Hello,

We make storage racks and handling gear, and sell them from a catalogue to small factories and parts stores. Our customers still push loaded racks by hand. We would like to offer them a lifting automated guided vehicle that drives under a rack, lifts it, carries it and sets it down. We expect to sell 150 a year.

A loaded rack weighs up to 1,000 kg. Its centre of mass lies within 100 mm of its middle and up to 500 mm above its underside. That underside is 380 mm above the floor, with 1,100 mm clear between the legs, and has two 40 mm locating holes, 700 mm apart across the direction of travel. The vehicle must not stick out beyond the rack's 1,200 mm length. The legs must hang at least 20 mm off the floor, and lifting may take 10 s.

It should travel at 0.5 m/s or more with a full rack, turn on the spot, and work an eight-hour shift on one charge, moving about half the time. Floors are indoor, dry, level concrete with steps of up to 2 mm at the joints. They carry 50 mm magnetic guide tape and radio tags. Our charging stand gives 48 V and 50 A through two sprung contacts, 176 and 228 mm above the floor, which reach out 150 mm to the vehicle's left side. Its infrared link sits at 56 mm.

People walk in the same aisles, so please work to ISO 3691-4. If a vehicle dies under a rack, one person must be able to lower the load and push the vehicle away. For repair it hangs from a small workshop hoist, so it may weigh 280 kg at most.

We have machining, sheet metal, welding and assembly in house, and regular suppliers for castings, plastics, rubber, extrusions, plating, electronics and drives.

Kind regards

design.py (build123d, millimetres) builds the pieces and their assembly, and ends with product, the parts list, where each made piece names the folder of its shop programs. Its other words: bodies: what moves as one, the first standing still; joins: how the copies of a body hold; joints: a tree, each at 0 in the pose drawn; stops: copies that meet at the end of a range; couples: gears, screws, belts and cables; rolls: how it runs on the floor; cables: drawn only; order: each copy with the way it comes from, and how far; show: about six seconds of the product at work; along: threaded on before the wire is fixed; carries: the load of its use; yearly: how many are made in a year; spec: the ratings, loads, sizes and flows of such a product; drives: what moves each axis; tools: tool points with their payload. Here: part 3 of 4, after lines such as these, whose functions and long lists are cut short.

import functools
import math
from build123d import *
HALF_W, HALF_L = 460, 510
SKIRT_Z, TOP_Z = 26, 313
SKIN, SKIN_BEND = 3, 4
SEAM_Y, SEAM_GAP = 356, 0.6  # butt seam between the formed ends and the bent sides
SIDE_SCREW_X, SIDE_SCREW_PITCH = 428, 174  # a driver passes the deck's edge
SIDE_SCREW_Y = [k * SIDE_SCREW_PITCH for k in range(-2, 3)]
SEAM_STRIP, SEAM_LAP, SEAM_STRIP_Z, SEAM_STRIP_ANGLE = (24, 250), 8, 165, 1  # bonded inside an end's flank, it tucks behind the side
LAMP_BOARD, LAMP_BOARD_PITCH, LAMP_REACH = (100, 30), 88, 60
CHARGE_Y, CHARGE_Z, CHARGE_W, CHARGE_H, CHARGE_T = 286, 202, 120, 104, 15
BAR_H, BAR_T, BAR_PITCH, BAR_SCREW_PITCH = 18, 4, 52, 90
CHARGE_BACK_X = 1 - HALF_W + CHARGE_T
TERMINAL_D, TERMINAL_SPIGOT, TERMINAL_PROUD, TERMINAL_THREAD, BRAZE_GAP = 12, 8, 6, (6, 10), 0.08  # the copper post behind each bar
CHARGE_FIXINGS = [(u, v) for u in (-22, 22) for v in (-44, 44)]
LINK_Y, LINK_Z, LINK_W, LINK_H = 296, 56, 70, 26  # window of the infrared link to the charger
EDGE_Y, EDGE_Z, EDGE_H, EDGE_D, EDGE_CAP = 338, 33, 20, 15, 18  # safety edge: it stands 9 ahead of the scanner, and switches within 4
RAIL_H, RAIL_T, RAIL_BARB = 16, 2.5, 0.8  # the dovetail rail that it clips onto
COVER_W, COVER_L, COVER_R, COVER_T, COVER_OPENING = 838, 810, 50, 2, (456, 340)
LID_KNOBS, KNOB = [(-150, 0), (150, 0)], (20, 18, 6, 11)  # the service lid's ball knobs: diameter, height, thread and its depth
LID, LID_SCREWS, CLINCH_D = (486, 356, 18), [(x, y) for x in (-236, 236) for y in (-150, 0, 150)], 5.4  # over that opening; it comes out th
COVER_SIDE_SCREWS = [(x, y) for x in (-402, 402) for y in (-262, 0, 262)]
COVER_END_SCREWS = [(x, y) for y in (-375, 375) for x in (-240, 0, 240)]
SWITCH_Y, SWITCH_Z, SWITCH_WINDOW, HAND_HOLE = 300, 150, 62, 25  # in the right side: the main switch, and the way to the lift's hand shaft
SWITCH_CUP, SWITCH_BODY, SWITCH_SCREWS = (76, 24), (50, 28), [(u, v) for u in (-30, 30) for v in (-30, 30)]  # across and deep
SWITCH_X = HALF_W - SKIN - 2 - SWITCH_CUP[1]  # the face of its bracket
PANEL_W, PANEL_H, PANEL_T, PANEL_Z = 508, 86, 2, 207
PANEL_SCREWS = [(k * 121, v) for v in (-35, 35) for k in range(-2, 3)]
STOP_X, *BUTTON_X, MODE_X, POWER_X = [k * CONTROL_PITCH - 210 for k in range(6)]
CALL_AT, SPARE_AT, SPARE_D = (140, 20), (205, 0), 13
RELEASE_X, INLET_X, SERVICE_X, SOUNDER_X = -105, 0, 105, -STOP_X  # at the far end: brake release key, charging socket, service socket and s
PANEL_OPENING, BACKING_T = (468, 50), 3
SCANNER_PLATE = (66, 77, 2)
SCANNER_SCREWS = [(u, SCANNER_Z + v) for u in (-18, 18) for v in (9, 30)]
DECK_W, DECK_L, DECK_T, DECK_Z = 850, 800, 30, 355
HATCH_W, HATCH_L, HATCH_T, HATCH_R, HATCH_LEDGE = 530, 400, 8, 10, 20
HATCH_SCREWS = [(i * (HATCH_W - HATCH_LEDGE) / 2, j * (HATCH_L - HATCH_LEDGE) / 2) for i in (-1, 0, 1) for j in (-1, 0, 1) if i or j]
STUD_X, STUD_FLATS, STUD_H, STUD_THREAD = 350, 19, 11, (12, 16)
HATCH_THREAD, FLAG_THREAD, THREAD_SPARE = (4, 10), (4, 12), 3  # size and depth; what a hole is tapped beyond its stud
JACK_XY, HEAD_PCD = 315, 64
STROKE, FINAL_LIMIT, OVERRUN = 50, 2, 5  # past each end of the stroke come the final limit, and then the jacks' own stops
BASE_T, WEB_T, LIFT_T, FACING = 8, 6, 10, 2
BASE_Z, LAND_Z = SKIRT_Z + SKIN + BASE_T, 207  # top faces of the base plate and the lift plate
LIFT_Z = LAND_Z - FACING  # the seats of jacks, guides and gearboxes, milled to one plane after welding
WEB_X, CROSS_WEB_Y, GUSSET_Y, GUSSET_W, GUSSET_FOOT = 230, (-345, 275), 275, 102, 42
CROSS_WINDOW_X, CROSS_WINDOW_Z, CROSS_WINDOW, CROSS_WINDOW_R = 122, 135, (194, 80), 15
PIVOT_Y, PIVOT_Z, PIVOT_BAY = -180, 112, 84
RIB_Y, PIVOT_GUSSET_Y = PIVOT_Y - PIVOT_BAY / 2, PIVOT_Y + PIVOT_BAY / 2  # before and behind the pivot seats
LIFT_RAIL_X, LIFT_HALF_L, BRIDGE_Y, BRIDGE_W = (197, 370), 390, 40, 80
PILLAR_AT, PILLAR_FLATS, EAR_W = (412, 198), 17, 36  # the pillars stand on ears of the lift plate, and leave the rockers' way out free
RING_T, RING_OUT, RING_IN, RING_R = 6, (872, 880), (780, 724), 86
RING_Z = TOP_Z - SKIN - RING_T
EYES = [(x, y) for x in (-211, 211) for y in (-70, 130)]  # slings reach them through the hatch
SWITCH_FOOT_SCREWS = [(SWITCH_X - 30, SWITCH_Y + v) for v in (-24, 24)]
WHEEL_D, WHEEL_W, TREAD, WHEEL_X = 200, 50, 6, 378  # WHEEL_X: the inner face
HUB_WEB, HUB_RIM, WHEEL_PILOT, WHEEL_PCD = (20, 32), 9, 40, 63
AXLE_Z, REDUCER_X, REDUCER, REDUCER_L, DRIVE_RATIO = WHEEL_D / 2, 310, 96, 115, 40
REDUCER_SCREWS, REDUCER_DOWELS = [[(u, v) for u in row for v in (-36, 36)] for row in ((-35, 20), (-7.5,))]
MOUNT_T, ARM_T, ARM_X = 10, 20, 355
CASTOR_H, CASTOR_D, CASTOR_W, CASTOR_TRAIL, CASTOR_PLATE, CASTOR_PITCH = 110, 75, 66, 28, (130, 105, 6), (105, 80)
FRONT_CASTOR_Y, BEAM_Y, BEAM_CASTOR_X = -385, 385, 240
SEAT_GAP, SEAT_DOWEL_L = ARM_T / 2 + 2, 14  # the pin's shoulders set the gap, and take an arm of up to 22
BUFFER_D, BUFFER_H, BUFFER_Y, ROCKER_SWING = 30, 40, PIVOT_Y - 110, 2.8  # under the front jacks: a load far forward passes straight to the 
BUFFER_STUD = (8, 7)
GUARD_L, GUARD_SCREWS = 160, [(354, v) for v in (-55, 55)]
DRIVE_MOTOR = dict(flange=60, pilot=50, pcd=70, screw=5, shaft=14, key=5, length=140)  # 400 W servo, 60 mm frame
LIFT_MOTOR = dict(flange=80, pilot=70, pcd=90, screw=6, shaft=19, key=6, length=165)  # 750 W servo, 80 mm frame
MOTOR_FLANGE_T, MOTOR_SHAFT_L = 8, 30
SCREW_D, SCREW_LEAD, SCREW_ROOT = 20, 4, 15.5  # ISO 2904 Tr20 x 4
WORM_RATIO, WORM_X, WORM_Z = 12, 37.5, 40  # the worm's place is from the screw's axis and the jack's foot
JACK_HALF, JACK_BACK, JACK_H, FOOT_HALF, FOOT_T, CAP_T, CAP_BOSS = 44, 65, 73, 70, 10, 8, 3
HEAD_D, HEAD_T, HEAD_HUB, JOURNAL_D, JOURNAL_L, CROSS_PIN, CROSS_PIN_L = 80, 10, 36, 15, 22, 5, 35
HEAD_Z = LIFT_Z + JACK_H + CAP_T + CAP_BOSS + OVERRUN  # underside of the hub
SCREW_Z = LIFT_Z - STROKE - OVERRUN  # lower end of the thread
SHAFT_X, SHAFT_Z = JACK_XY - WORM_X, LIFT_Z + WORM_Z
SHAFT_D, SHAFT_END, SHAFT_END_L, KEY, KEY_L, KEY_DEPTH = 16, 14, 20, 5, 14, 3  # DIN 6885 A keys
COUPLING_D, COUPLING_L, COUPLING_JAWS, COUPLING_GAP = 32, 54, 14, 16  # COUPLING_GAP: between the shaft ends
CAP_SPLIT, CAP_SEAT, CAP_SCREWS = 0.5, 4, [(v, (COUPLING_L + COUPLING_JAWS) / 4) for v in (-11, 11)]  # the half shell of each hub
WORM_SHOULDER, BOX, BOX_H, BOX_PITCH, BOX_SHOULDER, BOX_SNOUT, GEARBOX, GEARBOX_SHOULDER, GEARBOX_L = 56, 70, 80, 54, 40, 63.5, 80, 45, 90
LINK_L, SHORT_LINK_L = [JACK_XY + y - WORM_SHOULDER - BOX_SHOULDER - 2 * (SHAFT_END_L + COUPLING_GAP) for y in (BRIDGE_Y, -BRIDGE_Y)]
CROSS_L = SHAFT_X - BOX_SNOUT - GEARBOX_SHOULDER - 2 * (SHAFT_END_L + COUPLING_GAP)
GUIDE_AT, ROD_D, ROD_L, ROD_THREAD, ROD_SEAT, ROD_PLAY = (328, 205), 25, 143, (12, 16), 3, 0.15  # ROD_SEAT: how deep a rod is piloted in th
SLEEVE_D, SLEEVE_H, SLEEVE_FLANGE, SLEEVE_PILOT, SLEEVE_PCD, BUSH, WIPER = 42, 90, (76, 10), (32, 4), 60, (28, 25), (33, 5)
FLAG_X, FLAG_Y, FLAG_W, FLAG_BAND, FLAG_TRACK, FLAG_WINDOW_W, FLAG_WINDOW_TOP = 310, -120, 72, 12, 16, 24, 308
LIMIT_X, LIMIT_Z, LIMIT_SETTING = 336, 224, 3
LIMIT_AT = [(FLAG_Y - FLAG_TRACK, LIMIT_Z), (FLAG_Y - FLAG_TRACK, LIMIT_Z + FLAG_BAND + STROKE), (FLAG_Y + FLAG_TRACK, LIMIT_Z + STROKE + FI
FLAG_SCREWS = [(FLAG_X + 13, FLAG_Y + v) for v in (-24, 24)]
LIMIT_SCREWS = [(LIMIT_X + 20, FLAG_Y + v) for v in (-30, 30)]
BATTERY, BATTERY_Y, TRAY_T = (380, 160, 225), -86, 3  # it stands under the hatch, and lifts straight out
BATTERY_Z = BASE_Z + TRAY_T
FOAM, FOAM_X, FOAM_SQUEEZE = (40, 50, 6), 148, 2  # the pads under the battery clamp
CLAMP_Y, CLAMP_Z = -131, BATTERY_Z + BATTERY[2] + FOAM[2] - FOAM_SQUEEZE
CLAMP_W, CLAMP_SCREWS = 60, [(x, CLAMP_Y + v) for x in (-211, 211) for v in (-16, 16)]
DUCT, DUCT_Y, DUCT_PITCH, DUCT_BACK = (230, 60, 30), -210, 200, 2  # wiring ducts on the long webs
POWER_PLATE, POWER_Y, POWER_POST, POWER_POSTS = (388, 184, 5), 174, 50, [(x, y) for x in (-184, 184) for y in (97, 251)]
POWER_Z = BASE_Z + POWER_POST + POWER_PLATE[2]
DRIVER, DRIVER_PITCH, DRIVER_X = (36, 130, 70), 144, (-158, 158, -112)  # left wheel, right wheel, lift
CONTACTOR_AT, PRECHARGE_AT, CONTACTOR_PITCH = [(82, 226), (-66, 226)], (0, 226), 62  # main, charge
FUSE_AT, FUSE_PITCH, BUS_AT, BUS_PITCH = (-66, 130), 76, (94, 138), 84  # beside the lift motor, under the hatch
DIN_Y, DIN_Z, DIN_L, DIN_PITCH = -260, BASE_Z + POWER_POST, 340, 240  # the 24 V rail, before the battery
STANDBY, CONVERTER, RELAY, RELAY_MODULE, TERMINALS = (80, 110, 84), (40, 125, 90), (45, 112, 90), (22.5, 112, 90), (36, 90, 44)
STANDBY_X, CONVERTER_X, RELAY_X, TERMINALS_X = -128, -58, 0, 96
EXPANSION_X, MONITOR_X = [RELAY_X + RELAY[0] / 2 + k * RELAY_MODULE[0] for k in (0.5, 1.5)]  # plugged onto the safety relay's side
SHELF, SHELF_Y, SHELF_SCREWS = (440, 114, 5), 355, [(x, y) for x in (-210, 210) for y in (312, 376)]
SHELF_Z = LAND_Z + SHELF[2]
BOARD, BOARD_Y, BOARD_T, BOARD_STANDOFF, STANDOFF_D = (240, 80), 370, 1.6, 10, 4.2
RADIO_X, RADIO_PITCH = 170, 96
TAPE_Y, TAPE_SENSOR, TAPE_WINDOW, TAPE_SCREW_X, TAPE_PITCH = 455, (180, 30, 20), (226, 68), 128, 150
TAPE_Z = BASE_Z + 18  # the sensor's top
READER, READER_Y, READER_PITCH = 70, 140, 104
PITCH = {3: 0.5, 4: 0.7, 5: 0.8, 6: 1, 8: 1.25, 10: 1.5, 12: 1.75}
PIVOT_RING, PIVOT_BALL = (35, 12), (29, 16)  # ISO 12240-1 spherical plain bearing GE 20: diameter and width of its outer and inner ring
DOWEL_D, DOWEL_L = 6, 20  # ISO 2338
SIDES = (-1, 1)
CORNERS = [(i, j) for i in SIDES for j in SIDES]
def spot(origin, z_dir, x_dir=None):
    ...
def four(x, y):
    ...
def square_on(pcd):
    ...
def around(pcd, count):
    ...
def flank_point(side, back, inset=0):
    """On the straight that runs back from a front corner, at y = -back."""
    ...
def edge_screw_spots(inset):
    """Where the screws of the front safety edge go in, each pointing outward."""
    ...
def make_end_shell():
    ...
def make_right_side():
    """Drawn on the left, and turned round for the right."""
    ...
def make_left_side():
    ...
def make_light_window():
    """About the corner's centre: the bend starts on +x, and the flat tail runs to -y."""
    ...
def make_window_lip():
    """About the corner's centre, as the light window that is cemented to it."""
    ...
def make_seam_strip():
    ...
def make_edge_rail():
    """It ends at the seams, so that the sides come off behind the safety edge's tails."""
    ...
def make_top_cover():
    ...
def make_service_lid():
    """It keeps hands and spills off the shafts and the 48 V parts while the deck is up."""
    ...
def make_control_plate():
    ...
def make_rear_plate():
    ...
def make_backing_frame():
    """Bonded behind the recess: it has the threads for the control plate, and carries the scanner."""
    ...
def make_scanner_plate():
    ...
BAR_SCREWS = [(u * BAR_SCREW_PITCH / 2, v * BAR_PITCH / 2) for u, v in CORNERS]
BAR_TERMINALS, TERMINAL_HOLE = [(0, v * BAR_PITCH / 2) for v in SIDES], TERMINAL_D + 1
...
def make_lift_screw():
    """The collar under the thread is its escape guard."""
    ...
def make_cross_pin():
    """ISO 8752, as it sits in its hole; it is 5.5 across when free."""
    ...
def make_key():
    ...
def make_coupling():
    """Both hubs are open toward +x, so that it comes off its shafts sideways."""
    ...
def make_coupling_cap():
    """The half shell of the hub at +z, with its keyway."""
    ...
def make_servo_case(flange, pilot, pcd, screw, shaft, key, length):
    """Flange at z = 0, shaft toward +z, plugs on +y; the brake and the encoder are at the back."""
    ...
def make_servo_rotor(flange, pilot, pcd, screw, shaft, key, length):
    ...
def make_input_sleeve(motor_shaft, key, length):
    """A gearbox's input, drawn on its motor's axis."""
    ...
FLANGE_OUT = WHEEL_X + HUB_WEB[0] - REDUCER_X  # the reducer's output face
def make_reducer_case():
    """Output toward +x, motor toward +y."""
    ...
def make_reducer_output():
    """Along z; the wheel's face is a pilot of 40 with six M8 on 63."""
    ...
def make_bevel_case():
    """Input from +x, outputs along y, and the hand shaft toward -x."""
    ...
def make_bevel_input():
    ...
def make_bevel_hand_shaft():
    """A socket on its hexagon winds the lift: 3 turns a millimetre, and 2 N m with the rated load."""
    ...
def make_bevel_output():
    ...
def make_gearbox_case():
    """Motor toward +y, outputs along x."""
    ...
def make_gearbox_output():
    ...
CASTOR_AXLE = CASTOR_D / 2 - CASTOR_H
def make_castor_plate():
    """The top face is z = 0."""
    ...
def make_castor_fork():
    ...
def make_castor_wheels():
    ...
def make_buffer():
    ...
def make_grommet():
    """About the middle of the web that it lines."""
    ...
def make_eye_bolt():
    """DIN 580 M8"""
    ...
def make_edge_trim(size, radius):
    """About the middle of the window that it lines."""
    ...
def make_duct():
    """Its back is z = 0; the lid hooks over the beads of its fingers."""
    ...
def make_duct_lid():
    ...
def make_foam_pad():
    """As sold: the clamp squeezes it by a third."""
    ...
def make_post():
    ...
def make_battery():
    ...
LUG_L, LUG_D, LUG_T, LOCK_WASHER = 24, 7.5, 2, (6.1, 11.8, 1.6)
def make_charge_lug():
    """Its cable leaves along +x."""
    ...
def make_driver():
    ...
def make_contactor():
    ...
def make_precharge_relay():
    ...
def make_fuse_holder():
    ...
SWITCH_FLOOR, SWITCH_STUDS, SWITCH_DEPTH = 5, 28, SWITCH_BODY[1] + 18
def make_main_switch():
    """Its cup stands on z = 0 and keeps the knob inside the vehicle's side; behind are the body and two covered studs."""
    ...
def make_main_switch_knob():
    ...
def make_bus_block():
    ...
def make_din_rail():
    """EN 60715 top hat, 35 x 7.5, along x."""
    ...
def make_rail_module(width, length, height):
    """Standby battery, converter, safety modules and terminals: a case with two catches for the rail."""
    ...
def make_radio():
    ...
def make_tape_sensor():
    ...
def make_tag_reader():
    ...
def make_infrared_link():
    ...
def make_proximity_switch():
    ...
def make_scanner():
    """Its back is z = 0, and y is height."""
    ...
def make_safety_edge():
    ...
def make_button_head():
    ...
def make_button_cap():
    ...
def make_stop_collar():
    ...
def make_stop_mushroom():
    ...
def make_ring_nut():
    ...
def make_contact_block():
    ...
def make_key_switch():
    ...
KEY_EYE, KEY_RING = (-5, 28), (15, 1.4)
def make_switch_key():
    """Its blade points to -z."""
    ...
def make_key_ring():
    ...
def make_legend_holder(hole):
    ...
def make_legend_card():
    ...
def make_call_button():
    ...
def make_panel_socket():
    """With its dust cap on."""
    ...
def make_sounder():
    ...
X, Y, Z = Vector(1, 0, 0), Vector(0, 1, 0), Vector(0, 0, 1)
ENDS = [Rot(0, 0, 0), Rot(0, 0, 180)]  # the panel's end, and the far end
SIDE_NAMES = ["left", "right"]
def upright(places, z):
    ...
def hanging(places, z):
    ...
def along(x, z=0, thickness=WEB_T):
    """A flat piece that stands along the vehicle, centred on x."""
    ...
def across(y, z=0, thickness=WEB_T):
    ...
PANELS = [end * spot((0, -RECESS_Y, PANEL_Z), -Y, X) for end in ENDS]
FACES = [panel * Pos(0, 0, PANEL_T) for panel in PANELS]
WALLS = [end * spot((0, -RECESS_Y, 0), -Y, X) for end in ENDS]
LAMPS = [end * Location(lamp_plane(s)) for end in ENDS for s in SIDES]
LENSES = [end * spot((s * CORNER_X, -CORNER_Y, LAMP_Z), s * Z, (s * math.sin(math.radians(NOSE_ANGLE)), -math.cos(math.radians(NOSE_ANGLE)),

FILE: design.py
SEAM_STRIPS = [end * Pos(*flank_point(s, SEAM_Y + SEAM_STRIP[0] - SEAM_LAP, SKIN), SEAM_STRIP_Z) * Rot(0, 0, -s * SEAM_STRIP_ANGLE) * spot((0, 0, 0), -s * X, Y) for end in ENDS for s in SIDES]
LAMP_POSTS = [lamp * Pos(s * LAMP_BOARD_PITCH / 2, 0, LAMP_REACH) for lamp in LAMPS for s in SIDES]
STOPS = [face * Pos(STOP_X, 0) for face in FACES]
BUTTONS = [FACES[0] * Pos(x, 0) for x in BUTTON_X]
LOCKS = [FACES[0] * Pos(MODE_X, 0), FACES[0] * Pos(POWER_X, 0), FACES[1] * Pos(RELEASE_X, 0)]
CALL = FACES[0] * Pos(*CALL_AT)
SOUNDER, INLET, SERVICE = [FACES[1] * Pos(x, 0) for x in (SOUNDER_X, INLET_X, SERVICE_X)]
KEY_RING_AT = LOCKS[1] * Pos(0, KEY_EYE[0] - KEY_RING[0] / 2 - 1.5, KEY_EYE[1])
SPARE_KEY_AT = KEY_RING_AT * Pos(0, -KEY_RING[0] / 2 - 1.5) * Rot(-80, 0, 0) * Pos(0, -KEY_EYE[0], -KEY_EYE[1])
CHARGE = spot((CHARGE_BACK_X, CHARGE_Y, CHARGE_Z), -X, -Y)
MAIN_SWITCH = spot((SWITCH_X, SWITCH_Y, SWITCH_Z), X, Y)
LUGS = [CHARGE * spot((u, v, -TERMINAL_PROUD), -Z, X) for u, v in BAR_TERMINALS]

PIVOTS = [spot((s * ARM_X, PIVOT_Y, PIVOT_Z), X, Y) for s in SIDES]
SEATS = [pivot * flip * Pos(0, 0, -SEAT_GAP) for pivot in PIVOTS for flip in (Rot(0, 0, 0), Rot(0, 180, 0))]
REDUCERS = [Pos(s * REDUCER_X, 0, AXLE_Z) * Rot(0, 90 - 90 * s, 0) for s in SIDES]
OUTPUTS = [spot((s * REDUCER_X, 0, AXLE_Z), s * X, Y) for s in SIDES]
WHEELS = [spot((s * WHEEL_X, 0, AXLE_Z), s * X, Y) for s in SIDES]
DRIVE_MOTORS = [spot((s * REDUCER_X, REDUCER_L, AXLE_Z), -Y, X) for s in SIDES]
CASTORS = upright(CASTOR_AT, CASTOR_H)

JACKS = [Pos(i * JACK_XY, j * JACK_XY, LIFT_Z) * Rot(0, 0, 90 + 90 * i) for i, j in CORNERS]
WORMS = [spot((i * SHAFT_X, j * JACK_XY, SHAFT_Z), -j * Y, Z) for i, j in CORNERS]
LINKS = [spot((i * SHAFT_X, BRIDGE_Y + j * (BOX_SHOULDER + SHAFT_END_L + COUPLING_GAP), SHAFT_Z), j * Y, Z) for i, j in CORNERS]
CROSSES = [spot((s * (GEARBOX_SHOULDER + SHAFT_END_L + COUPLING_GAP), BRIDGE_Y, SHAFT_Z), s * X, Z) for s in SIDES]
SHAFTS = list(zip(LINKS + CROSSES, 2 * [LINK_L, SHORT_LINK_L] + 2 * [CROSS_L]))
COUPLINGS = [shaft * Pos(0, 0, z) for shaft, length in SHAFTS for z in (-COUPLING_GAP / 2, length + COUPLING_GAP / 2)]
COUPLING_CAPS = [coupling * Rot(angle, 0, 0) for coupling in COUPLINGS for angle in (180, 0)]
BEVEL_OUTPUTS = upright([(s * SHAFT_X, BRIDGE_Y) for s in SIDES], SHAFT_Z)
BEVELS = [place * end for place, end in zip(BEVEL_OUTPUTS, ENDS)]
LIFT_MOTOR_AT = spot((0, BRIDGE_Y + GEARBOX_L, SHAFT_Z), -Y, X)
GUIDES = upright(four(*GUIDE_AT), LIFT_Z)
LIMITS = [spot((FLAG_X + 3, y, z), X, Y) for y, z in LIMIT_AT]
DUCTS = [spot((s * (WEB_X - WEB_T / 2), DUCT_Y, CROSS_WINDOW_Z), -s * X, Y) for s in SIDES]

if __name__ == "__main__":
    cap, button, flat = make_cap_screw, make_button_screw, make_flat_screw

    def copies(piece, places):
        return [place * piece for place in places]

    assembly = Compound(children=[
        Pos(0, 0, BASE_Z - BASE_T) * make_base_plate(),  # Base plate-1
        across(RIB_Y, BASE_Z) * make_cross_rib(),  # Cross rib-1
        *copies(make_long_web(), [along(s * WEB_X, BASE_Z) for s in SIDES]),  # Long web
        *copies(make_cross_web(), [across(y, BASE_Z) for y in CROSS_WEB_Y]),  # Cross web
        *copies(make_gusset(), [Rot(0, 0, 90 - 90 * i) * Pos(WEB_X + WEB_T / 2, 0) * across(i * j * GUSSET_Y, BASE_Z) for i, j in CORNERS]),  # Gusset
        *copies(make_pivot_gusset(), [Rot(0, 0, 90 - 90 * s) * Pos(WEB_X + WEB_T / 2, 0) * across(s * PIVOT_GUSSET_Y, BASE_Z) for s in SIDES]),  # Pivot gusset
        across(BEAM_Y, PAD_TOP) * make_castor_beam(),  # Castor beam-1
        Pos(0, BATTERY_Y, BASE_Z) * Rot(0, 0, 90) * make_battery_tray(),  # Battery tray-1
        Pos(0, 0, LAND_Z - LIFT_T) * make_lift_plate(),  # Lift plate-1
        *copies(make_buffer(), upright(ROCKER_BUFFERS, BASE_Z) + hanging(ROCKER_BUFFERS, LAND_Z - LIFT_T)),  # Buffer
        *copies(make_grommet(), [along(s * WEB_X, BASE_Z) * Pos(*WEB_CABLE_HOLE[0], WEB_T / 2) for s in SIDES]),  # Grommet
        *copies(make_edge_trim(CROSS_WINDOW, CROSS_WINDOW_R), [across(y) * Pos(s * CROSS_WINDOW_X, CROSS_WINDOW_Z, WEB_T / 2) for y in CROSS_WEB_Y for s in SIDES]),  # Edge trim
        *copies(make_duct(), DUCTS),  # Wiring duct
        *copies(make_duct_lid(), DUCTS),  # Duct lid
        *copies(button(4, 8), [duct * Pos(s * DUCT_PITCH / 2, 0, DUCT_BACK) for duct in DUCTS for s in SIDES]),  # Duct screw
        *copies(make_eye_bolt(), upright(EYES, LAND_Z)),  # Lifting eye

        *copies(make_rocker_arm(), [along(s * ARM_X, 0, ARM_T) for s in SIDES]),  # Rocker arm
        *copies(make_castor_pad(), CASTORS),  # Castor pad
        *copies(make_drive_mount(), [Pos(s * REDUCER_X, 0, MOUNT_Z) * Rot(0, 0, 90 - 90 * s) for s in SIDES]),  # Drive mount
        *copies(make_pivot_pin(), PIVOTS),  # Pivot pin
        *copies(make_bearing_inner(), [seat * Pos(0, 0, -PIVOT_BALL[1] / 2) for seat in SEATS]),  # Pivot bearing inner ring
        *copies(make_bearing_outer(), [seat * Pos(0, 0, -PIVOT_BALL[1] / 2) for seat in SEATS]),  # Pivot bearing outer ring
        *copies(make_pivot_seat(), SEATS),  # Pivot seat
        *copies(button(8, 20), hanging(SEAT_SCREWS, BASE_Z - BASE_T)),  # Seat screw
        *copies(make_dowel(SEAT_DOWEL_L), upright(SEAT_DOWELS, BASE_Z - BASE_T)),  # Seat dowel
        *copies(make_dowel(DOWEL_L), upright([(s * (REDUCER_X + u), v) for s in SIDES for u, v in REDUCER_DOWELS], MOUNT_Z + MOUNT_T - DOWEL_L)),  # Reducer dowel
        *copies(make_reducer_case(), REDUCERS),  # Wheel reducer
        *copies(make_reducer_output(), OUTPUTS),  # Wheel reducer output
        *copies(make_input_sleeve(DRIVE_MOTOR["shaft"], DRIVE_MOTOR["key"], REDUCER_L - WHEEL_PILOT / 2 - 0.5), DRIVE_MOTORS),  # Wheel reducer input
        *copies(cap(10, 110), hanging([(s * (REDUCER_X + u), v) for s in SIDES for u, v in REDUCER_SCREWS], MOUNT_Z - REDUCER)),  # Reducer screw
        *copies(make_servo_case(**DRIVE_MOTOR), DRIVE_MOTORS),  # Drive motor
        *copies(make_servo_rotor(**DRIVE_MOTOR), DRIVE_MOTORS),  # Drive motor rotor
        *copies(cap(5, 16), [motor * spot((u, v, -MOTOR_FLANGE_T), -Z) for motor in DRIVE_MOTORS for u, v in square_on(DRIVE_MOTOR["pcd"])]),  # Drive motor screw
        *copies(make_wheel_hub(), WHEELS),  # Wheel hub
        *copies(make_tread(), WHEELS),  # Tread
        *copies(cap(8, 22), [wheel * Pos(u, v, HUB_WEB[1]) for wheel in WHEELS for u, v in around(WHEEL_PCD, 6)]),  # Wheel screw
        *copies(make_wheel_guard(), ENDS[::-1]),  # Wheel guard
        *copies(cap(5, 10), upright([(s * x, y) for s in SIDES for x, y in GUARD_SCREWS], LIFT_Z + 1.5)),  # Guard screw
        *copies(make_castor_plate(), CASTORS),  # Castor plate
        *copies(make_castor_fork(), CASTORS),  # Castor fork
        *copies(make_castor_wheels(), [castor * spot((0, CASTOR_TRAIL, CASTOR_AXLE), X) for castor in CASTORS]),  # Castor wheel
        *copies(cap(10, 18), [castor * spot((u, v, -CASTOR_PLATE[2]), -Z) for castor in CASTORS for u, v in four(CASTOR_PITCH[0] / 2, CASTOR_PITCH[1] / 2)]),  # Castor screw

        Pos(0, BRIDGE_Y, SHAFT_Z) * make_gearbox_case(),  # Lift gearbox-1
        Pos(0, BRIDGE_Y, SHAFT_Z) * make_gearbox_output(),  # Lift gearbox output-1
        LIFT_MOTOR_AT * make_input_sleeve(LIFT_MOTOR["shaft"], LIFT_MOTOR["key"], GEARBOX_L - 15),  # Lift gearbox input-1
        LIFT_MOTOR_AT * make_servo_case(**LIFT_MOTOR),  # Lift motor-1
        LIFT_MOTOR_AT * make_servo_rotor(**LIFT_MOTOR),  # Lift motor rotor-1
        *copies(cap(6, 18), [LIFT_MOTOR_AT * spot((u, v, -MOTOR_FLANGE_T), -Z) for u, v in square_on(LIFT_MOTOR["pcd"])]),  # Lift motor screw
        *copies(make_bevel_case(), BEVELS),  # Bevel box
        *copies(make_bevel_input(), BEVELS),  # Bevel box input
        *copies(make_bevel_output(), BEVEL_OUTPUTS),  # Bevel box output
        *copies(make_bevel_hand_shaft(), BEVELS),  # Bevel box hand shaft
        *copies(cap(6, 90), upright(BOX_SCREWS, LIFT_Z + BOX_H)),  # Gearbox screw
        *copies(make_link_shaft(), LINKS[::2]),  # Link shaft
        *copies(make_short_link_shaft(), LINKS[1::2]),  # Short link shaft
        *copies(make_cross_shaft(), CROSSES),  # Cross shaft
        *copies(make_key(), [shaft * Pos(0, 0, z) for shaft, length in SHAFTS for z in shaft_keys(length)]),  # Key
        *copies(make_coupling(), COUPLINGS),  # Coupling
        *copies(make_coupling_cap(), COUPLING_CAPS),  # Coupling cap
        *copies(cap(4, 12), [place * spot((CAP_SEAT, v, z), X) for place in COUPLING_CAPS for v, z in CAP_SCREWS]),  # Coupling screw
        *copies(make_jack_housing(), JACKS),  # Jack housing
        *copies(make_worm_wheel(), [Pos(0, 0, WORM_Z) * jack for jack in JACKS]),  # Worm wheel
        *copies(make_worm(), WORMS),  # Worm
        *copies(cap(8, 18), upright(JACK_SCREWS, LIFT_Z + FOOT_T)),  # Jack foot screw
        *copies(make_lift_screw(), [Pos(0, 0, SCREW_Z - LIFT_Z) * jack for jack in JACKS]),  # Lift screw
        *copies(make_jack_head(), [Pos(0, 0, HEAD_Z - LIFT_Z) * jack for jack in JACKS]),  # Jack head
        *copies(make_cross_pin(), [spot((x - CROSS_PIN_L / 2, y, HEAD_Z + JOURNAL_L / 2), X) for x, y in four(JACK_XY, JACK_XY)]),  # Cross pin
        *copies(make_guide_sleeve(), GUIDES),  # Guide sleeve
        *copies(make_ring(ROD_D + ROD_PLAY, *BUSH, 0.5), [guide * Pos(0, 0, z) for z in BUSH_Z for guide in GUIDES]),  # Guide bush
        *copies(make_ring(ROD_D, *WIPER, 0.5), [guide * Pos(0, 0, SLEEVE_H - WIPER[1]) for guide in GUIDES]),  # Wiper
        *copies(cap(6, 18), upright(SLEEVE_SCREWS, LIFT_Z + SLEEVE_FLANGE[1])),  # Sleeve screw
        Location() * make_limit_bracket(),  # Limit bracket-1
        *copies(cap(5, 10), upright(LIMIT_SCREWS, LIFT_Z + 2)),  # Limit bracket screw
        *copies(make_proximity_switch(), LIMITS),  # Limit switch
        *copies(make_hex_nut(12, 17, 4), [limit * Pos(0, 0, LIMIT_X - FLAG_X - 3 + z) for z in (-5, 1) for limit in LIMITS]),  # Limit switch nut

        Pos(0, 0, DECK_Z - DECK_T) * make_deck(),  # Deck-1
        *copies(cap(8, 30), upright(DECK_SCREWS, DECK_Z - DECK_COUNTERBORE[1])),  # Deck screw
        Pos(0, 0, DECK_Z - HATCH_T) * make_hatch_cover(),  # Hatch cover-1
        *copies(flat(4, 16), upright(HATCH_SCREWS, DECK_Z)),  # Hatch screw
        *copies(make_locating_stud(), upright([(s * STUD_X, 0) for s in SIDES], DECK_Z)),  # Locating stud
        *copies(make_guide_rod(), hanging(four(*GUIDE_AT), DECK_Z - DECK_T + ROD_SEAT)),  # Guide rod
        Location() * make_limit_flag(),  # Limit flag-1
        *copies(button(4, 12), hanging(FLAG_SCREWS, DECK_Z - DECK_T - 2)),  # Flag screw

        Pos(0, BATTERY_Y, BATTERY_Z) * make_battery(),  # Battery-1
        Location() * make_battery_clamp(),  # Battery clamp-1
        *copies(make_foam_pad(), upright([(s * FOAM_X, CLAMP_Y) for s in SIDES], CLAMP_Z)),  # Battery pad
        *copies(cap(6, 10), upright(CLAMP_SCREWS, LAND_Z + 2)),  # Battery clamp screw
        *copies(make_post(), upright(POWER_POSTS + DIN_POSTS, BASE_Z)),  # Post
        Pos(0, 0, BASE_Z + POWER_POST) * make_power_plate(),  # Power plate-1
        *copies(cap(6, 14), upright(POWER_POSTS, POWER_Z)),  # Power plate screw
        *copies(make_driver(), upright([(x, POWER_Y) for x in DRIVER_X], POWER_Z)),  # Servo driver
        *copies(make_contactor(), upright(CONTACTOR_AT, POWER_Z)),  # Contactor
        Pos(*PRECHARGE_AT, POWER_Z) * make_precharge_relay(),  # Precharge relay-1
        Pos(*FUSE_AT, POWER_Z) * make_fuse_holder(),  # Main fuse-1
        Pos(*BUS_AT, POWER_Z) * make_bus_block(),  # Distribution block-1
        *copies(cap(4, 8), upright(DEVICE_SCREWS, POWER_Z + 3) + upright(RADIO_SCREWS, SHELF_Z + 3) + upright(READER_SCREWS, BASE_Z + 3)),  # Device screw
        Pos(0, DIN_Y, DIN_Z) * make_din_rail(),  # Top-hat rail-1
        *copies(button(6, 10), upright(DIN_POSTS, DIN_Z + 1)),  # Rail screw
        Pos(STANDBY_X, DIN_Y, DIN_Z) * make_rail_module(*STANDBY),  # Standby battery-1
        Pos(CONVERTER_X, DIN_Y, DIN_Z) * make_rail_module(*CONVERTER),  # Converter-1
        Pos(RELAY_X, DIN_Y, DIN_Z) * make_rail_module(*RELAY),  # Safety relay-1
        Pos(EXPANSION_X, DIN_Y, DIN_Z) * make_rail_module(*RELAY_MODULE),  # Safety expansion-1
        Pos(MONITOR_X, DIN_Y, DIN_Z) * make_rail_module(*RELAY_MODULE),  # Speed monitor-1
        Pos(TERMINALS_X, DIN_Y, DIN_Z) * make_rail_module(*TERMINALS),  # Terminals-1
        Pos(0, 0, LAND_Z) * make_control_shelf(),  # Control shelf-1
        *copies(cap(5, 12), upright(SHELF_SCREWS, SHELF_Z)),  # Shelf screw
        *copies(make_ring(3, STANDOFF_D, BOARD_STANDOFF), upright(BOARD_SCREWS, LAND_Z) + LAMP_POSTS),  # Standoff
        Pos(0, BOARD_Y, LAND_Z + BOARD_STANDOFF) * make_controller_board(),  # Controller board-1
        *copies(make_lamp_board(), [lamp * Pos(0, 0, LAMP_REACH + BOARD_STANDOFF) for lamp in LAMPS]),  # Lamp board
        *copies(button(3, 6), [post * Pos(0, 0, BOARD_STANDOFF + BOARD_T) for post in upright(BOARD_SCREWS, LAND_Z) + LAMP_POSTS]),  # Board screw
        Pos(RADIO_X, SHELF_Y, SHELF_Z) * make_radio(),  # Wireless client-1
        *copies(make_tape_sensor_bracket(), [Pos(0, s * TAPE_Y) for s in SIDES]),  # Tape sensor bracket
        *copies(make_tape_sensor(), [Pos(0, s * TAPE_Y, TAPE_Z) for s in SIDES]),  # Tape sensor
        *copies(button(4, 8), upright(four(TAPE_PITCH / 2, TAPE_Y), TAPE_Z + 2) + upright(four(TAPE_SCREW_X, TAPE_Y), BASE_Z + 2)),  # Tape sensor screw
        Pos(0, READER_Y, BASE_Z) * make_tag_reader(),  # Tag reader-1
        Location() * make_charge_bracket(),  # Charge bracket-1
        *copies(cap(6, 10), upright(CHARGE_FOOT_SCREWS, BASE_Z + 3)),  # Charge bracket screw
        *copies(cap(4, 8), hanging(CHARGE_TOP_SCREWS, RING_Z - 3)),  # Charge bracket top screw
        CHARGE * make_charge_insulator(),  # Charge insulator-1
        *copies(cap(4, 12), [CHARGE * spot((u, v, -3), -Z) for u, v in CHARGE_FIXINGS]),  # Insulator screw
        *copies(make_charge_bar(), [CHARGE * Pos(u, v, CHARGE_T - BAR_T) for u, v in BAR_TERMINALS]),  # Charge bar
        *copies(flat(4, 12), [CHARGE * Pos(u, v, CHARGE_T) for u, v in BAR_SCREWS]),  # Charge bar screw
        *copies(make_charge_terminal(), [CHARGE * Pos(u, v, -TERMINAL_PROUD) for u, v in BAR_TERMINALS]),  # Charge terminal
        *copies(make_charge_lug(), LUGS),  # Charge lug
        *copies(make_ring(*LOCK_WASHER), [lug * Pos(0, 0, LUG_T) for lug in LUGS]),  # Lug washer
        *copies(cap(6, 12), [lug * Pos(0, 0, LUG_T + LOCK_WASHER[2]) for lug in LUGS]),  # Lug screw
        Pos(LINK_SCREWS[0][0], LINK_Y, BASE_Z + 3) * make_infrared_link(),  # Infrared link-1
        *copies(cap(4, 12), upright(LINK_SCREWS, BASE_Z + 6)),  # Infrared link screw
        Location() * make_switch_bracket(),  # Switch bracket-1
        *copies(cap(6, 10), upright(SWITCH_FOOT_SCREWS, BASE_Z + 3)),  # Switch bracket screw
        MAIN_SWITCH * make_main_switch(),  # Main switch-1
        MAIN_SWITCH * make_main_switch_knob(),  # Main switch knob-1
        *copies(cap(4, 10), [MAIN_SWITCH * Pos(u, v, SWITCH_FLOOR) for u, v in SWITCH_SCREWS]),  # Main switch screw

        *copies(make_pillar(), upright(four(*PILLAR_AT), LIFT_Z)),  # Pillar
        Pos(0, 0, RING_Z) * make_top_ring(),  # Top ring-1
        *copies(make_lamp_bracket(), [lamp * Pos(0, 0, LAMP_REACH) for lamp in LAMPS]),  # Lamp bracket
        *copies(flat(6, 16), upright(four(*PILLAR_AT), RING_Z + RING_T)),  # Pillar screw
        Location() * make_left_side(),  # Left side-1
        ENDS[1] * make_right_side(),  # Right side-1
        spot((HALF_W, BRIDGE_Y, SHAFT_Z), X) * make_hole_plug(),  # Hole plug-1
        *copies(button(4, 8), upright([(s * SIDE_SCREW_X, y) for s in SIDES for y in SIDE_SCREW_Y], TOP_Z) + hanging(SKIRT_SCREWS, SKIRT_Z)),  # Side screw
        *copies(make_end_shell(), ENDS),  # End shell
        *copies(make_light_window(), LENSES),  # Light window
        *copies(make_window_lip(), LENSES),  # Window lip
        *copies(make_seam_strip(), SEAM_STRIPS),  # Seam strip
        *copies(make_backing_frame(), [panel * Pos(0, 0, -SKIN - BACKING_T) for panel in PANELS]),  # Backing frame
        PANELS[0] * make_control_plate(),  # Control plate-1
        PANELS[1] * make_rear_plate(),  # Rear plate-1
        *copies(button(3, 8), [face * Pos(u, v) for face in FACES for u, v in PANEL_SCREWS]),  # Plate screw
        *copies(make_scanner_plate(), WALLS),  # Scanner plate

        *copies(make_scanner(), [wall * Pos(0, 0, SCANNER_PLATE[2]) for wall in WALLS]),  # Scanner
        *copies(cap(4, 16), [wall * spot((u, v, -SKIN - BACKING_T), -Z) for wall in WALLS for u, v in SCANNER_SCREWS]),  # Scanner screw
        *copies(make_ring(22.3, 60, 1), STOPS),  # Stop disc
        *copies(make_stop_collar(), STOPS),  # Stop collar
        *copies(make_stop_mushroom(), STOPS),  # Stop mushroom
        *copies(make_contact_block(), STOPS),  # Stop contacts
        *copies(make_legend_holder(22.3), BUTTONS),  # Button legend
        *copies(make_button_head(), BUTTONS),  # Button head
        BUTTONS[0] * make_button_cap(),  # Reset cap-1
        BUTTONS[1] * make_button_cap(),  # Halt cap-1
        BUTTONS[2] * make_button_cap(),  # Start cap-1
        *copies(make_contact_block(), BUTTONS),  # Button contacts
        SOUNDER * make_sounder(),  # Sounder-1
        INLET * make_panel_socket(),  # Charging socket-1
        SERVICE * make_panel_socket(),  # Service socket-1
        *copies(make_ring_nut(), [STOPS[0], *BUTTONS, STOPS[1], SOUNDER, INLET, SERVICE]),  # Ring nut
        *copies(make_legend_holder(19.2), LOCKS),  # Key switch legend
        *copies(make_legend_card(), BUTTONS + LOCKS),  # Legend card
        *copies(make_key_switch(), LOCKS),  # Key switch
        *copies(make_switch_key(), [LOCKS[1], SPARE_KEY_AT]),  # Switch key
        KEY_RING_AT * make_key_ring(),  # Key ring-1
        CALL * make_call_button(),  # Call button-1
        *copies(make_hex_nut(19, 22, 3), [place * Pos(0, 0, -PANEL_T - 3) for place in (*LOCKS, CALL)]),  # Switch nut
        *copies(make_edge_rail(), [end * Pos(0, 0, EDGE_Z) for end in ENDS]),  # Edge rail
        *copies(button(4, 12), [end * place for end in ENDS for place in edge_screw_spots(-RAIL_T)]),  # Edge rail screw
        *copies(make_safety_edge(), [end * Pos(0, 0, EDGE_Z) for end in ENDS]),  # Safety edge
        Pos(0, 0, TOP_Z) * make_top_cover(),  # Top cover-1
        *copies(make_hexagon_screw(4, 10), upright(COVER_SIDE_SCREWS + COVER_END_SCREWS, TOP_Z + COVER_T)),  # Top cover screw
        *copies(make_clinch_nut(), hanging(LID_SCREWS, TOP_Z)),  # Lid nut
        Pos(0, 0, TOP_Z + COVER_T) * make_service_lid(),  # Service lid-1
        *copies(button(4, 8), upright(LID_SCREWS, TOP_Z + 2 * COVER_T)),  # Lid screw
        *copies(make_ball_knob(), upright(LID_KNOBS, TOP_Z + 2 * COVER_T)),  # Lid knob
        *copies(button(6, 10), hanging(LID_KNOBS, TOP_Z + COVER_T)),  # Lid knob screw
    ])


# ================================================================ product
def n(name, *numbers):
    """Names of copies: n("Key", 1, 2), or n("Key", range(1, 5))."""
    return [f"{name}-{k}" for item in numbers for k in (item if isinstance(item, range) else [item])]


def nth(name, k, each):
    """The k-th set of copies, where each jack, rocker or end has so many."""
    return n(name, range((k - 1) * each + 1, k * each + 1))


def rings(name, *numbers):
    return n(f"{name} inner ring", *numbers) + n(f"{name} outer ring", *numbers)


def made(name, material, finish):
    return {name: {"folder": name.lower().replace(" ", "_"), "material": material, "finish": finish}}


def bought(name, what, material, finish, grams, **more):
    return {name: {"bought": what, "material": material, "finish": finish, "grams": grams, **more}}


def thread(d, start, end, male=False, pitch=None):
    return {"male": male, "d": d, "pitch": pitch or PITCH[d], "from": list(start), "to": list(end)}


def screws(standard, size, *names, finish="zinc steel"):
    return {name: {"bought": f"{standard} {size}", "finish": finish} for name in names}


def bearing(name, what, grams):
    return bought(f"{name} inner ring", what, "bearing steel 100Cr6", "steel", round(0.3 * grams)) | bought(f"{name} outer ring", what, "bearing steel 100Cr6", "steel", round(0.7 * grams))


def motor_threads(motor, y):
    return [thread(motor["screw"], (u, y, v), (u, y - 12, v)) for u, v in square_on(motor["pcd"])]


S235, SHEET, ALLOY, PLATE = "mild steel S235", "steel DC01", "aluminium 6061-T6", "aluminium 5052-H32"
ORANGE, BLACK, GREY, ZINC = "#e8601e paint", "#16191c paint", "dark grey paint", "zinc steel"
DRIVE_SERVO = "servo motor 48 V 400 W, 3000 rpm, 1.27 N m, 60 mm flange, with 24 V spring brake and sin/cos safety encoder"
LIFT_SERVO = "servo motor 48 V 750 W, 3000 rpm, 2.39 N m, 80 mm flange, with 24 V spring brake and 17-bit encoder"
WHEEL_REDUCER = "right-angle planetary reducer 40:1, size 90, flange output on taper roller bearings for 6 kN, four through holes, sealed"
LIFT_GEARBOX = "spiral bevel gearbox 2:1, size 80, servo flange and two keyed outputs, sealed"
BEVEL_BOX = "spiral bevel gearbox 1:1, size 70, cross form with three keyed shafts and one 13 mm hexagon, sealed"
COUPLING = f"jaw coupling {COUPLING_D} x {COUPLING_L} with split clamping hubs, keyed bores 14, 12 N m"
ISOLATOR = "battery main switch 60 V 125 A DC, lockable knob in a recessed cup, two covered M8 studs"
JACK = ("screw jack 10 kN, worm gearbox 12:1 with ground worm and throated bronze wheel, self-locking lead screw Tr20 x 4 with escape guard, 60 mm travel, "
        "sealed, with wiper, protection tube and grease nipple")
CASTOR = "low twin-wheel swivel castor 75 mm, polyurethane, 600 kg, plate 130 x 105"
STOP_BUTTON = "red mushroom stop switch 22 mm (emergency stop), head 30, latching, 2 NC, 24 V 3 A"
PUSH_BUTTON = "flush push switch 22 mm with chromed bezel 29, momentary, 1 NO + 1 NC, 24 V 3 A"
KEY_SWITCH = "panel key switch 19 mm, 2 positions, 2 poles, 24 V 2 A, with two keys on a ring"
LEGEND = "legend holder 33 x 47 with card"
EDGE_TRIM = "rubber edge trim for 6 mm plate, cut to length"
WIRING_DUCT = "slotted wiring duct 60 x 30 with snap-on lid"
BARREL = [thread(22, (0, 0, 0), (0, 0, -14), True, 1.5)]
SMALL_BARREL = [thread(19, (0, 0, 0), (0, 0, -16), True, 1)]

pieces = (
    made("Base plate", S235, GREY) | made("Cross rib", S235, GREY) | made("Long web", S235, GREY) | made("Cross web", S235, GREY) | made("Castor beam", S235, GREY)
    | made("Gusset", S235, GREY) | made("Pivot gusset", S235, GREY) | made("Battery tray", SHEET, GREY) | made("Lift plate", S235, GREY) | made("Battery clamp", SHEET, ZINC)
    | made("Rocker arm", S235, GREY) | made("Castor pad", S235, GREY) | made("Drive mount", S235, GREY)
    | made("Pivot pin", "steel C45", "steel") | made("Pivot seat", S235, ZINC) | made("Wheel hub", ALLOY, "aluminium") | made("Wheel guard", SHEET, ZINC)
    | made("Tread", "TPU", "#b8862e rubber")  # polyurethane of 92 Shore A, moulded onto the blasted and primed rim
    | made("Link shaft", "steel C45", "blackened steel") | made("Short link shaft", "steel C45", "blackened steel") | made("Cross shaft", "steel C45", "blackened steel")
    | made("Jack head", "steel C45", "blackened steel") | made("Guide sleeve", ALLOY, "aluminium") | made("Guide rod", "hardened shaft steel", "chrome")
    | made("Limit bracket", SHEET, ZINC) | made("Limit flag", SHEET, "blackened steel")
    | made("Deck", ALLOY, "#1b2228 paint") | made("Hatch cover", PLATE, "#2a343c paint") | made("Locating stud", "stainless steel 303", "stainless steel")
    | made("Power plate", PLATE, "aluminium") | made("Control shelf", PLATE, "aluminium") | made("Tape sensor bracket", PLATE, "aluminium")
    | made("Controller board", "FR4", "green plastic") | made("Lamp board", "FR4", "white plastic")
    | made("Switch bracket", S235, ZINC) | made("Charge bracket", S235, BLACK) | made("Charge insulator", "phenolic laminate", "#4fae8c plastic") | made("Charge bar", "copper", "nickel") | made("Charge terminal", "copper", "nickel")
    | made("Pillar", ALLOY, "aluminium") | made("Top ring", PLATE, "aluminium") | made("Lamp bracket", PLATE, "aluminium")
    | made("Left side", PLATE, ORANGE) | made("Right side", PLATE, ORANGE) | made("End shell", "ABS", ORANGE) | made("Top cover", PLATE, BLACK) | made("Service lid", PLATE, BLACK)
    | made("Light window", "acrylic", "#c8f7f0 plastic") | made("Backing frame", S235, ZINC) | made("Control plate", SHEET, ORANGE) | made("Rear plate", SHEET, ORANGE)
    | made("Scanner plate", SHEET, BLACK) | made("Edge rail", ALLOY, "aluminium") | made("Window lip", "acrylic", "clear") | made("Seam strip", "ABS", ORANGE)

    | bought("Drive motor", DRIVE_SERVO, "aluminium", "black paint", 1400) | bought("Drive motor rotor", DRIVE_SERVO, "steel", "steel", 500)
    | bought("Wheel reducer", WHEEL_REDUCER, "aluminium", "silver paint", 2900, threads=motor_threads(DRIVE_MOTOR, REDUCER_L))
    | bought("Wheel reducer output", WHEEL_REDUCER, "steel", "steel", 1400, threads=[thread(8, (u, v, FLANGE_OUT), (u, v, FLANGE_OUT - 12.5)) for u, v in around(WHEEL_PCD, 6)])
    | bought("Wheel reducer input", WHEEL_REDUCER, "steel", "steel", 300)
    | bought("Castor plate", CASTOR, "steel", ZINC, 1100) | bought("Castor fork", CASTOR, "steel", ZINC, 830) | bought("Castor wheel", CASTOR, "polyurethane", "#b8862e rubber", 780)
    | bought("Buffer", "polyurethane stop buffer 30 x 40, 90 Shore A, with M8 stud", "TPU", "black rubber", 45, threads=[thread(BUFFER_STUD[0], (0, 0, 0), (0, 0, -BUFFER_STUD[1]), True)])
    | bearing("Pivot bearing", "spherical plain bearing GE 20, 20 x 35 x 16, PTFE lined and sealed, static rating 78 kN", 65)
    | screws("ISO2338", f"{DOWEL_D}x{SEAT_DOWEL_L}", "Seat dowel", finish="steel") | screws("ISO2338", f"{DOWEL_D}x{DOWEL_L}", "Reducer dowel", finish="steel")
    | bought("Lift motor", LIFT_SERVO, "aluminium", "black paint", 2500) | bought("Lift motor rotor", LIFT_SERVO, "steel", "steel", 1000)
    | bought("Lift gearbox", LIFT_GEARBOX, "aluminium", "silver paint", 1500, threads=motor_threads(LIFT_MOTOR, GEARBOX_L))
    | bought("Lift gearbox output", LIFT_GEARBOX, "steel", "steel", 400) | bought("Lift gearbox input", LIFT_GEARBOX, "steel", "steel", 350)
    | bought("Bevel box", BEVEL_BOX, "aluminium", "silver paint", 1000) | bought("Bevel box input", BEVEL_BOX, "steel", "steel", 170) | bought("Bevel box output", BEVEL_BOX, "steel", "steel", 250)
    | bought("Bevel box hand shaft", BEVEL_BOX, "steel", "steel", 120)
    | bought("Coupling", COUPLING, "aluminium", "aluminium", 55, threads=[thread(4, (-CAP_SPLIT / 2, v, s * z), (-10, v, s * z)) for s in SIDES for v, z in CAP_SCREWS])
    | bought("Coupling cap", COUPLING, "aluminium", "aluminium", 14) | bought("Key", "parallel key DIN6885 A 5 x 5 x 14", "steel C45", "steel", 2.6)
    | bought("Jack housing", JACK, "aluminium", "silver paint", 2100) | bought("Worm", JACK, "steel", "steel", 280) | bought("Worm wheel", JACK, "bronze", "bronze", 380)
    | bought("Lift screw", JACK, "steel", "steel", 350)
    | bought("Cross pin", f"slotted spring pin ISO 8752 {CROSS_PIN} x {CROSS_PIN_L}, heavy duty, 17.54 kN", "spring steel", "blackened steel", 3.4)
    | bought("Guide bush", "dry-running polymer bush 25 x 28 x 25, bore D11", "acetal (POM)", "#d8c878 plastic", 4.5) | bought("Wiper", "rod wiper 25 x 33 x 5, NBR", "rubber NBR", "black rubber", 4)
    | bought("Limit switch", "inductive proximity switch M12, 24 V PNP, 4 mm", "brass", "nickel", 25, threads=[thread(12, (0, 0, 2), (0, 0, 44), True, 1)])
    | bought("Limit switch nut", "lock nut M12 x 1", "brass", "nickel", 4, threads=[thread(12, (0, 0, 0), (0, 0, 4), pitch=1)])
    | bought("Grommet", "open rubber cable grommet for a 50 mm hole in 6 mm plate", "rubber EPDM", "black rubber", 10)
    | bought("Edge trim", EDGE_TRIM, "rubber EPDM", "black rubber", 20)
    | bought("Wiring duct", WIRING_DUCT, "PVC", "grey plastic", 60) | bought("Duct lid", WIRING_DUCT, "PVC", "grey plastic", 30)
    | bought("Hole plug", f"hole plug {HAND_HOLE} mm, flat head 30, panel 0.8 to 3.2", "PA6", "black plastic", 2)
    | bought("Lid knob", "ball knob 20 mm, M6, black", "bakelite", "black plastic", 5.3, threads=[thread(KNOB[2], (0, 0, 0), (0, 0, KNOB[3]))])
    | bought("Battery pad", "self-adhesive foam pad 40 x 50 x 6", "foam", "black rubber", 2)
    | bought("Lifting eye", "eye bolt DIN580 M8, 140 kg", "steel", ZINC, 47, threads=[thread(8, (0, 0, 0), (0, 0, -13), True)])

    | bought("Battery", "lithium iron phosphate battery 48 V 50 Ah, with protection board (BMS), thermistor and 100 A isolating breaker", "steel", "#24508c paint", 19000)
    | bought("Servo driver", "servo driver 48 V, 20 A (60 A peak), CANopen with switchable terminator, 24 V input for logic and brake with forced brake release, "
             "two-channel safe torque off socket and encoder loop-through", "aluminium", "black paint", 450)
    | bought("Main switch", ISOLATOR, "PA6", "black plastic", 230) | bought("Main switch knob", ISOLATOR, "PA6", "#c0281e plastic", 15)
    | bought("Contactor", "DC contactor 48 V 100 A, coil 24 V with suppressor, mirror contact", "PA6", "black plastic", 200)
    | bought("Precharge relay", "precharge relay 48 V with 22 Ohm 25 W resistor, coil 24 V", "PA6", "black plastic", 80)
    | bought("Main fuse", "fuse holder with 80 A 80 V DC bolt-down fuse", "PA6", "black plastic", 90)
    | bought("Distribution block", "three-pole distribution terminal block 125 A, with branch fuses: four of 25 A and one of 10 A", "PA6", "grey plastic", 260)
    | bought("Converter", "DC/DC converter 48 V to 24 V 240 W, for 35 mm rail, with remote on", "aluminium", "silver paint", 650)
    | bought("Safety relay", "configurable two-channel safety relay 24 V, 20 inputs and 4 safe outputs, for 35 mm rail", "PA6", "yellow plastic", 300)
    | bought("Safety expansion", "expansion module of the safety relay, 24 V, 8 inputs and 4 safe outputs, for 35 mm rail", "PA6", "yellow plastic", 130)
    | bought("Speed monitor", "safe speed and direction monitor module of the safety relay, 24 V, for two sin/cos encoders, for 35 mm rail", "PA6", "yellow plastic", 130)
    | bought("Standby battery", "sealed lead standby battery 24 V 0.8 Ah with float charger and 2 A fuse, for 35 mm rail", "PA6", "grey plastic", 1000)
    | bought("Terminals", "terminal block 24 V 10 A, eight ways with self-resetting fuses, for 35 mm rail", "PA6", "grey plastic", 120)
    | bought("Top-hat rail", "top-hat rail EN 60715 35 x 7.5", "steel", ZINC, 40)
    | bought("Wireless client", "wireless client 24 V 3 W, CAN, with aerial", "aluminium", "grey paint", 180)
    | bought("Post", "hexagon standoff M6 x 50, male and female", "brass", "brass", 33, threads=[thread(6, (0, 0, 0), (0, 0, -10), True), thread(6, (0, 0, POWER_POST), (0, 0, POWER_POST - 12))])
    | {"Standoff": {"bought": f"STANDOFF M3x{BOARD_STANDOFF}"}}
    | bought("Tape sensor", "magnetic tape guide sensor, 16 points, 24 V, CAN", "aluminium", "black paint", 190, threads=[thread(4, (s * TAPE_PITCH / 2, 0, 0), (s * TAPE_PITCH / 2, 0, -9)) for s in SIDES])
    | bought("Tag reader", "RFID floor tag reader 24 V, CAN, for flush mounting in steel", "ABS", "black plastic", 160)
    | bought("Infrared link", "infrared data link sensor 24 V", "ABS", "#2a0e0c plastic", 70)
    | bought("Scanner", "laser obstacle scanner 270 deg, three zones with normally-on outputs, two field-select inputs, 24 V 3.6 W", "PC", "#0e0f11 plastic", 130, threads=[thread(4, (u, v, 0), (u, v, 10)) for u, v in SCANNER_SCREWS])
    | bought("Safety edge", f"safety edge sensor {EDGE_H} x {EDGE_D} with switch strip, 8.2 kOhm and end caps, to clip on a rail", "rubber EPDM", "#14181b rubber", 300)
    | bought("Stop disc", "yellow legend disc 60 mm for a stop button", "PVC", "#f0cc2c plastic", 3)
    | bought("Stop collar", STOP_BUTTON, "zinc", "chrome", 30, threads=BARREL) | bought("Stop mushroom", STOP_BUTTON, "PC", "#a8141e plastic", 9) | bought("Stop contacts", STOP_BUTTON, "PA6", "grey plastic", 28)
    | bought("Button head", PUSH_BUTTON, "zinc", "chrome", 30, threads=BARREL) | bought("Button contacts", PUSH_BUTTON, "PA6", "grey plastic", 28)
    | bought("Reset cap", PUSH_BUTTON, "PC", "#e8960c plastic", 2.5) | bought("Halt cap", PUSH_BUTTON, "PC", "#8e1c26 plastic", 2.5) | bought("Start cap", PUSH_BUTTON, "PC", "#0a8a78 plastic", 2.5)
    | bought("Ring nut", "ring nut M22 x 1.5", "PA6", "grey plastic", 3, threads=[thread(22, (0, 0, -PANEL_T), (0, 0, -PANEL_T - 6), pitch=1.5)])
    | bought("Button legend", LEGEND, "ABS", "black plastic", 2) | bought("Key switch legend", LEGEND, "ABS", "black plastic", 2) | bought("Legend card", LEGEND, "PVC", "#d6dc8a plastic", 0.3)
    | bought("Key switch", KEY_SWITCH, "zinc", "stainless steel", 45, threads=SMALL_BARREL) | bought("Switch key", KEY_SWITCH, "brass", "black plastic", 5) | bought("Key ring", KEY_SWITCH, "steel", "chrome", 0.6)
    | bought("Call button", "vandal-proof steel push switch 19 mm, momentary, 24 V 2 A", "stainless steel 304", "stainless steel", 25, threads=SMALL_BARREL)
    | bought("Switch nut", "lock nut M19 x 1", "brass", "nickel", 4, threads=[thread(19, (0, 0, 0), (0, 0, 3), pitch=1)])
    | bought("Sounder", "panel buzzer 22 mm, 24 V 20 mA, 90 dB", "PA6", "black plastic", 20, threads=BARREL)
    | bought("Charging socket", "shrouded two-pole panel socket 22 mm, 60 V 25 A, with dust cap", "PA6", "black plastic", 25, threads=BARREL)
    | bought("Service socket", "four-pole panel data socket 22 mm, with dust cap", "PA6", "black plastic", 20, threads=BARREL)
    | bought("Charge lug", "bare ring terminal 16 mm2, M6", "copper", "tin", 4.9) | bought("Lug washer", "spring lock washer M6, DIN 127 B, 6.1 x 11.8 x 1.6", "spring steel", ZINC, 0.9)

    | screws("ISO4762", "M10x110", "Reducer screw") | screws("ISO4762", "M10x18", "Castor screw") | screws("ISO4762", "M8x30", "Deck screw", finish="stainless steel")
    | screws("ISO4762", "M8x22", "Wheel screw") | screws("ISO7380", "M8x20", "Seat screw") | screws("ISO4762", "M8x18", "Jack foot screw")
    | screws("ISO4762", "M6x90", "Gearbox screw") | screws("ISO4762", "M6x18", "Lift motor screw", "Sleeve screw")
    | screws("ISO4762", "M6x14", "Power plate screw") | screws("ISO4762", "M6x10", "Battery clamp screw", "Charge bracket screw", "Switch bracket screw")
    | screws("ISO4762", "M5x16", "Drive motor screw") | screws("ISO4762", "M5x12", "Shelf screw") | screws("ISO4762", "M5x10", "Guard screw", "Limit bracket screw")
    | screws("ISO4762", "M4x16", "Scanner screw") | screws("ISO4762", "M4x12", "Coupling screw", "Infrared link screw", "Insulator screw")
    | screws("ISO4762", "M4x8", "Device screw", "Charge bracket top screw") | screws("ISO4762", "M4x10", "Main switch screw")
    | screws("ISO7380", "M4x12", "Edge rail screw", "Flag screw") | screws("ISO4017", "M4x10", "Top cover screw", finish="blackened steel") | screws("ISO7380", "M4x8", "Side screw", finish="stainless steel")
    | screws("ISO7380", "M4x8", "Tape sensor screw", "Duct screw") | screws("ISO7380", "M6x10", "Rail screw", "Lid knob screw") | screws("ISO7380", "M3x8", "Plate screw", finish="stainless steel") | screws("ISO7380", "M3x6", "Board screw")
    | screws("ISO10642", "M4x16", "Hatch screw", finish="stainless steel") | screws("ISO10642", "M4x12", "Charge bar screw", finish="nickel") | screws("ISO10642", "M6x16", "Pillar screw")
    | screws("ISO4762", "M6x12", "Lug screw") | screws("ISO7380", "M4x8", "Lid screw", finish="blackened steel") | screws("CLINCH", "M4", "Lid nut")
)
pieces["Locating stud"]["threads"] = [thread(STUD_THREAD[0], (0, 0, 0), (0, 0, -STUD_THREAD[1]), True)]
pieces["Guide rod"]["threads"] = [thread(ROD_THREAD[0], (0, 0, 0), (0, 0, -ROD_THREAD[1]), True)]
pieces["Pillar"]["threads"] = [thread(PILLAR_STUD[0], (0, 0, 0), (0, 0, -PILLAR_STUD[1]), True)]
pieces["Lift plate"]["threads"] = [thread(PILLAR_STUD[0], (x, y, LIFT_T - FACING), (x, y, 0)) for x, y in four(*PILLAR_AT)]
pieces["Deck"]["threads"] = ([thread(STUD_THREAD[0], (s * STUD_X, 0, DECK_T), (s * STUD_X, 0, DECK_T - STUD_THREAD[1] - THREAD_SPARE)) for s in SIDES]
                             + [thread(ROD_THREAD[0], (x, y, ROD_SEAT), (x, y, ROD_SEAT + ROD_THREAD[1] + THREAD_SPARE)) for x, y in four(*GUIDE_AT)])

FOUR, BOTH = range(1, 5), range(1, 3)


def shaft_fittings(k):
    """Keys and couplings of the k-th pair of shafts."""
    return [*nth("Key", k, 4), *nth("Coupling", k, 4), *nth("Coupling cap", k, 8), *nth("Coupling screw", k, 16)]


bodies = {
    "frame": ["Base plate-1"],
    "deck": ["Deck-1", "Hatch cover-1", "Limit flag-1", *n("Flag screw", BOTH), *n("Locating stud", BOTH), *n("Hatch screw", range(1, 9)), *n("Deck screw", range(1, 17)),
             *[f"{name}-{k}" for name in ("Lift screw", "Jack head", "Cross pin", "Guide rod") for k in FOUR]],
    "cross shaft": ["Lift gearbox output-1", *n("Cross shaft", BOTH), *n("Bevel box input", BOTH), *shaft_fittings(3)],
    "lift rotor": ["Lift motor rotor-1", "Lift gearbox input-1"],
}
SUSPENDED = {"holds_by": "load"}  # the floor sets each rocker, so that its wheel and its castor both bear on uneven ground
joints = [
    {"name": "lift", "type": "slide", "on": "frame", "moves": "deck", "at": [0, 0, DECK_Z], "axis": Z, "range": [0, STROKE]},
    {"name": "cross shaft", "type": "hinge", "on": "frame", "moves": "cross shaft", "at": [0, BRIDGE_Y, SHAFT_Z], "axis": X},
    {"name": "lift rotor", "type": "hinge", "on": "frame", "moves": "lift rotor", "at": [0, BRIDGE_Y + GEARBOX_L, SHAFT_Z], "axis": Y},
]
NUT_RATIO = -360 / SCREW_LEAD
stops, couples = [], []
for k, s, side in zip(BOTH, SIDES, SIDE_NAMES):
    bodies[f"{side} rocker"] = [*[f"{name}-{k}" for name in ("Rocker arm", "Drive mount", "Castor pad", "Castor plate", "Pivot pin", "Wheel reducer", "Drive motor")],
                                *nth("Reducer dowel", k, 2), *nth("Pivot bearing inner ring", k, 2), *nth("Reducer screw", k, 4), *nth("Drive motor screw", k, 4), *nth("Castor screw", k, 4)]
    bodies[f"{side} wheel"] = [f"Wheel hub-{k}", f"Tread-{k}", f"Wheel reducer output-{k}", *nth("Wheel screw", k, 6)]
    bodies[f"{side} rotor"] = [f"Drive motor rotor-{k}", f"Wheel reducer input-{k}"]
    bodies[f"{side} shaft"] = [f"Bevel box output-{k}", f"Link shaft-{k}", f"Short link shaft-{k}", *nth("Worm", k, 2), *shaft_fittings(k)]
    bodies[f"{side} hand shaft"] = [f"Bevel box hand shaft-{k}"]
    joints += [
        {"name": f"{side} rocker", "type": "hinge", "on": "frame", "moves": f"{side} rocker", "at": [s * ARM_X, PIVOT_Y, PIVOT_Z], "axis": X, "range": [-ROCKER_SWING, ROCKER_SWING], **SUSPENDED},
        {"name": f"{side} wheel", "type": "hinge", "on": f"{side} rocker", "moves": f"{side} wheel", "at": [s * WHEEL_X, 0, AXLE_Z], "axis": X},
        {"name": f"{side} rotor", "type": "hinge", "on": f"{side} rocker", "moves": f"{side} rotor", "at": [s * REDUCER_X, REDUCER_L, AXLE_Z], "axis": Y},
        {"name": f"{side} shaft", "type": "hinge", "on": "frame", "moves": f"{side} shaft", "at": [s * SHAFT_X, BRIDGE_Y, SHAFT_Z], "axis": Y},
        {"name": f"{side} hand shaft", "type": "hinge", "on": "frame", "moves": f"{side} hand shaft", "at": [s * SHAFT_X, BRIDGE_Y, SHAFT_Z], "axis": X},
    ]
    stops += [{"joint": f"{side} rocker", "at": way * ROCKER_SWING, "between": [f"Rocker arm-{k}", buffer]} for way, buffer in zip(SIDES, n("Buffer", k + 2, k))]
    couples.append({"follows": f"{side} rotor", "drive": f"{side} wheel", "ratio": s * DRIVE_RATIO, "between": [f"Wheel reducer input-{k}", f"Wheel reducer output-{k}"], "unit": True})
for k, (x, y), castor, carrier in zip(FOUR, four(JACK_XY, JACK_XY), CASTOR_AT, ("left rocker", "right rocker", "frame", "frame")):
    bodies[f"jack nut {k}"] = [f"Worm wheel-{k}"]
    bodies[f"castor fork {k}"], bodies[f"castor wheel {k}"] = [f"Castor fork-{k}"], [f"Castor wheel-{k}"]
    joints += [
        {"name": f"jack nut {k}", "type": "hinge", "on": "frame", "moves": f"jack nut {k}", "at": [x, y, SHAFT_Z], "axis": Z},
        {"name": f"castor swivel {k}", "type": "hinge", "on": carrier, "moves": f"castor fork {k}", "at": [*castor, CASTOR_H], "axis": Z},
        {"name": f"castor wheel {k}", "type": "hinge", "on": f"castor fork {k}", "moves": f"castor wheel {k}", "at": [castor[0], castor[1] + CASTOR_TRAIL, CASTOR_D / 2], "axis": X},
    ]
    couples.append({"follows": f"jack nut {k}", "drive": "lift", "ratio": NUT_RATIO, "between": [f"Worm wheel-{k}", f"Lift screw-{k}"], "unit": True})
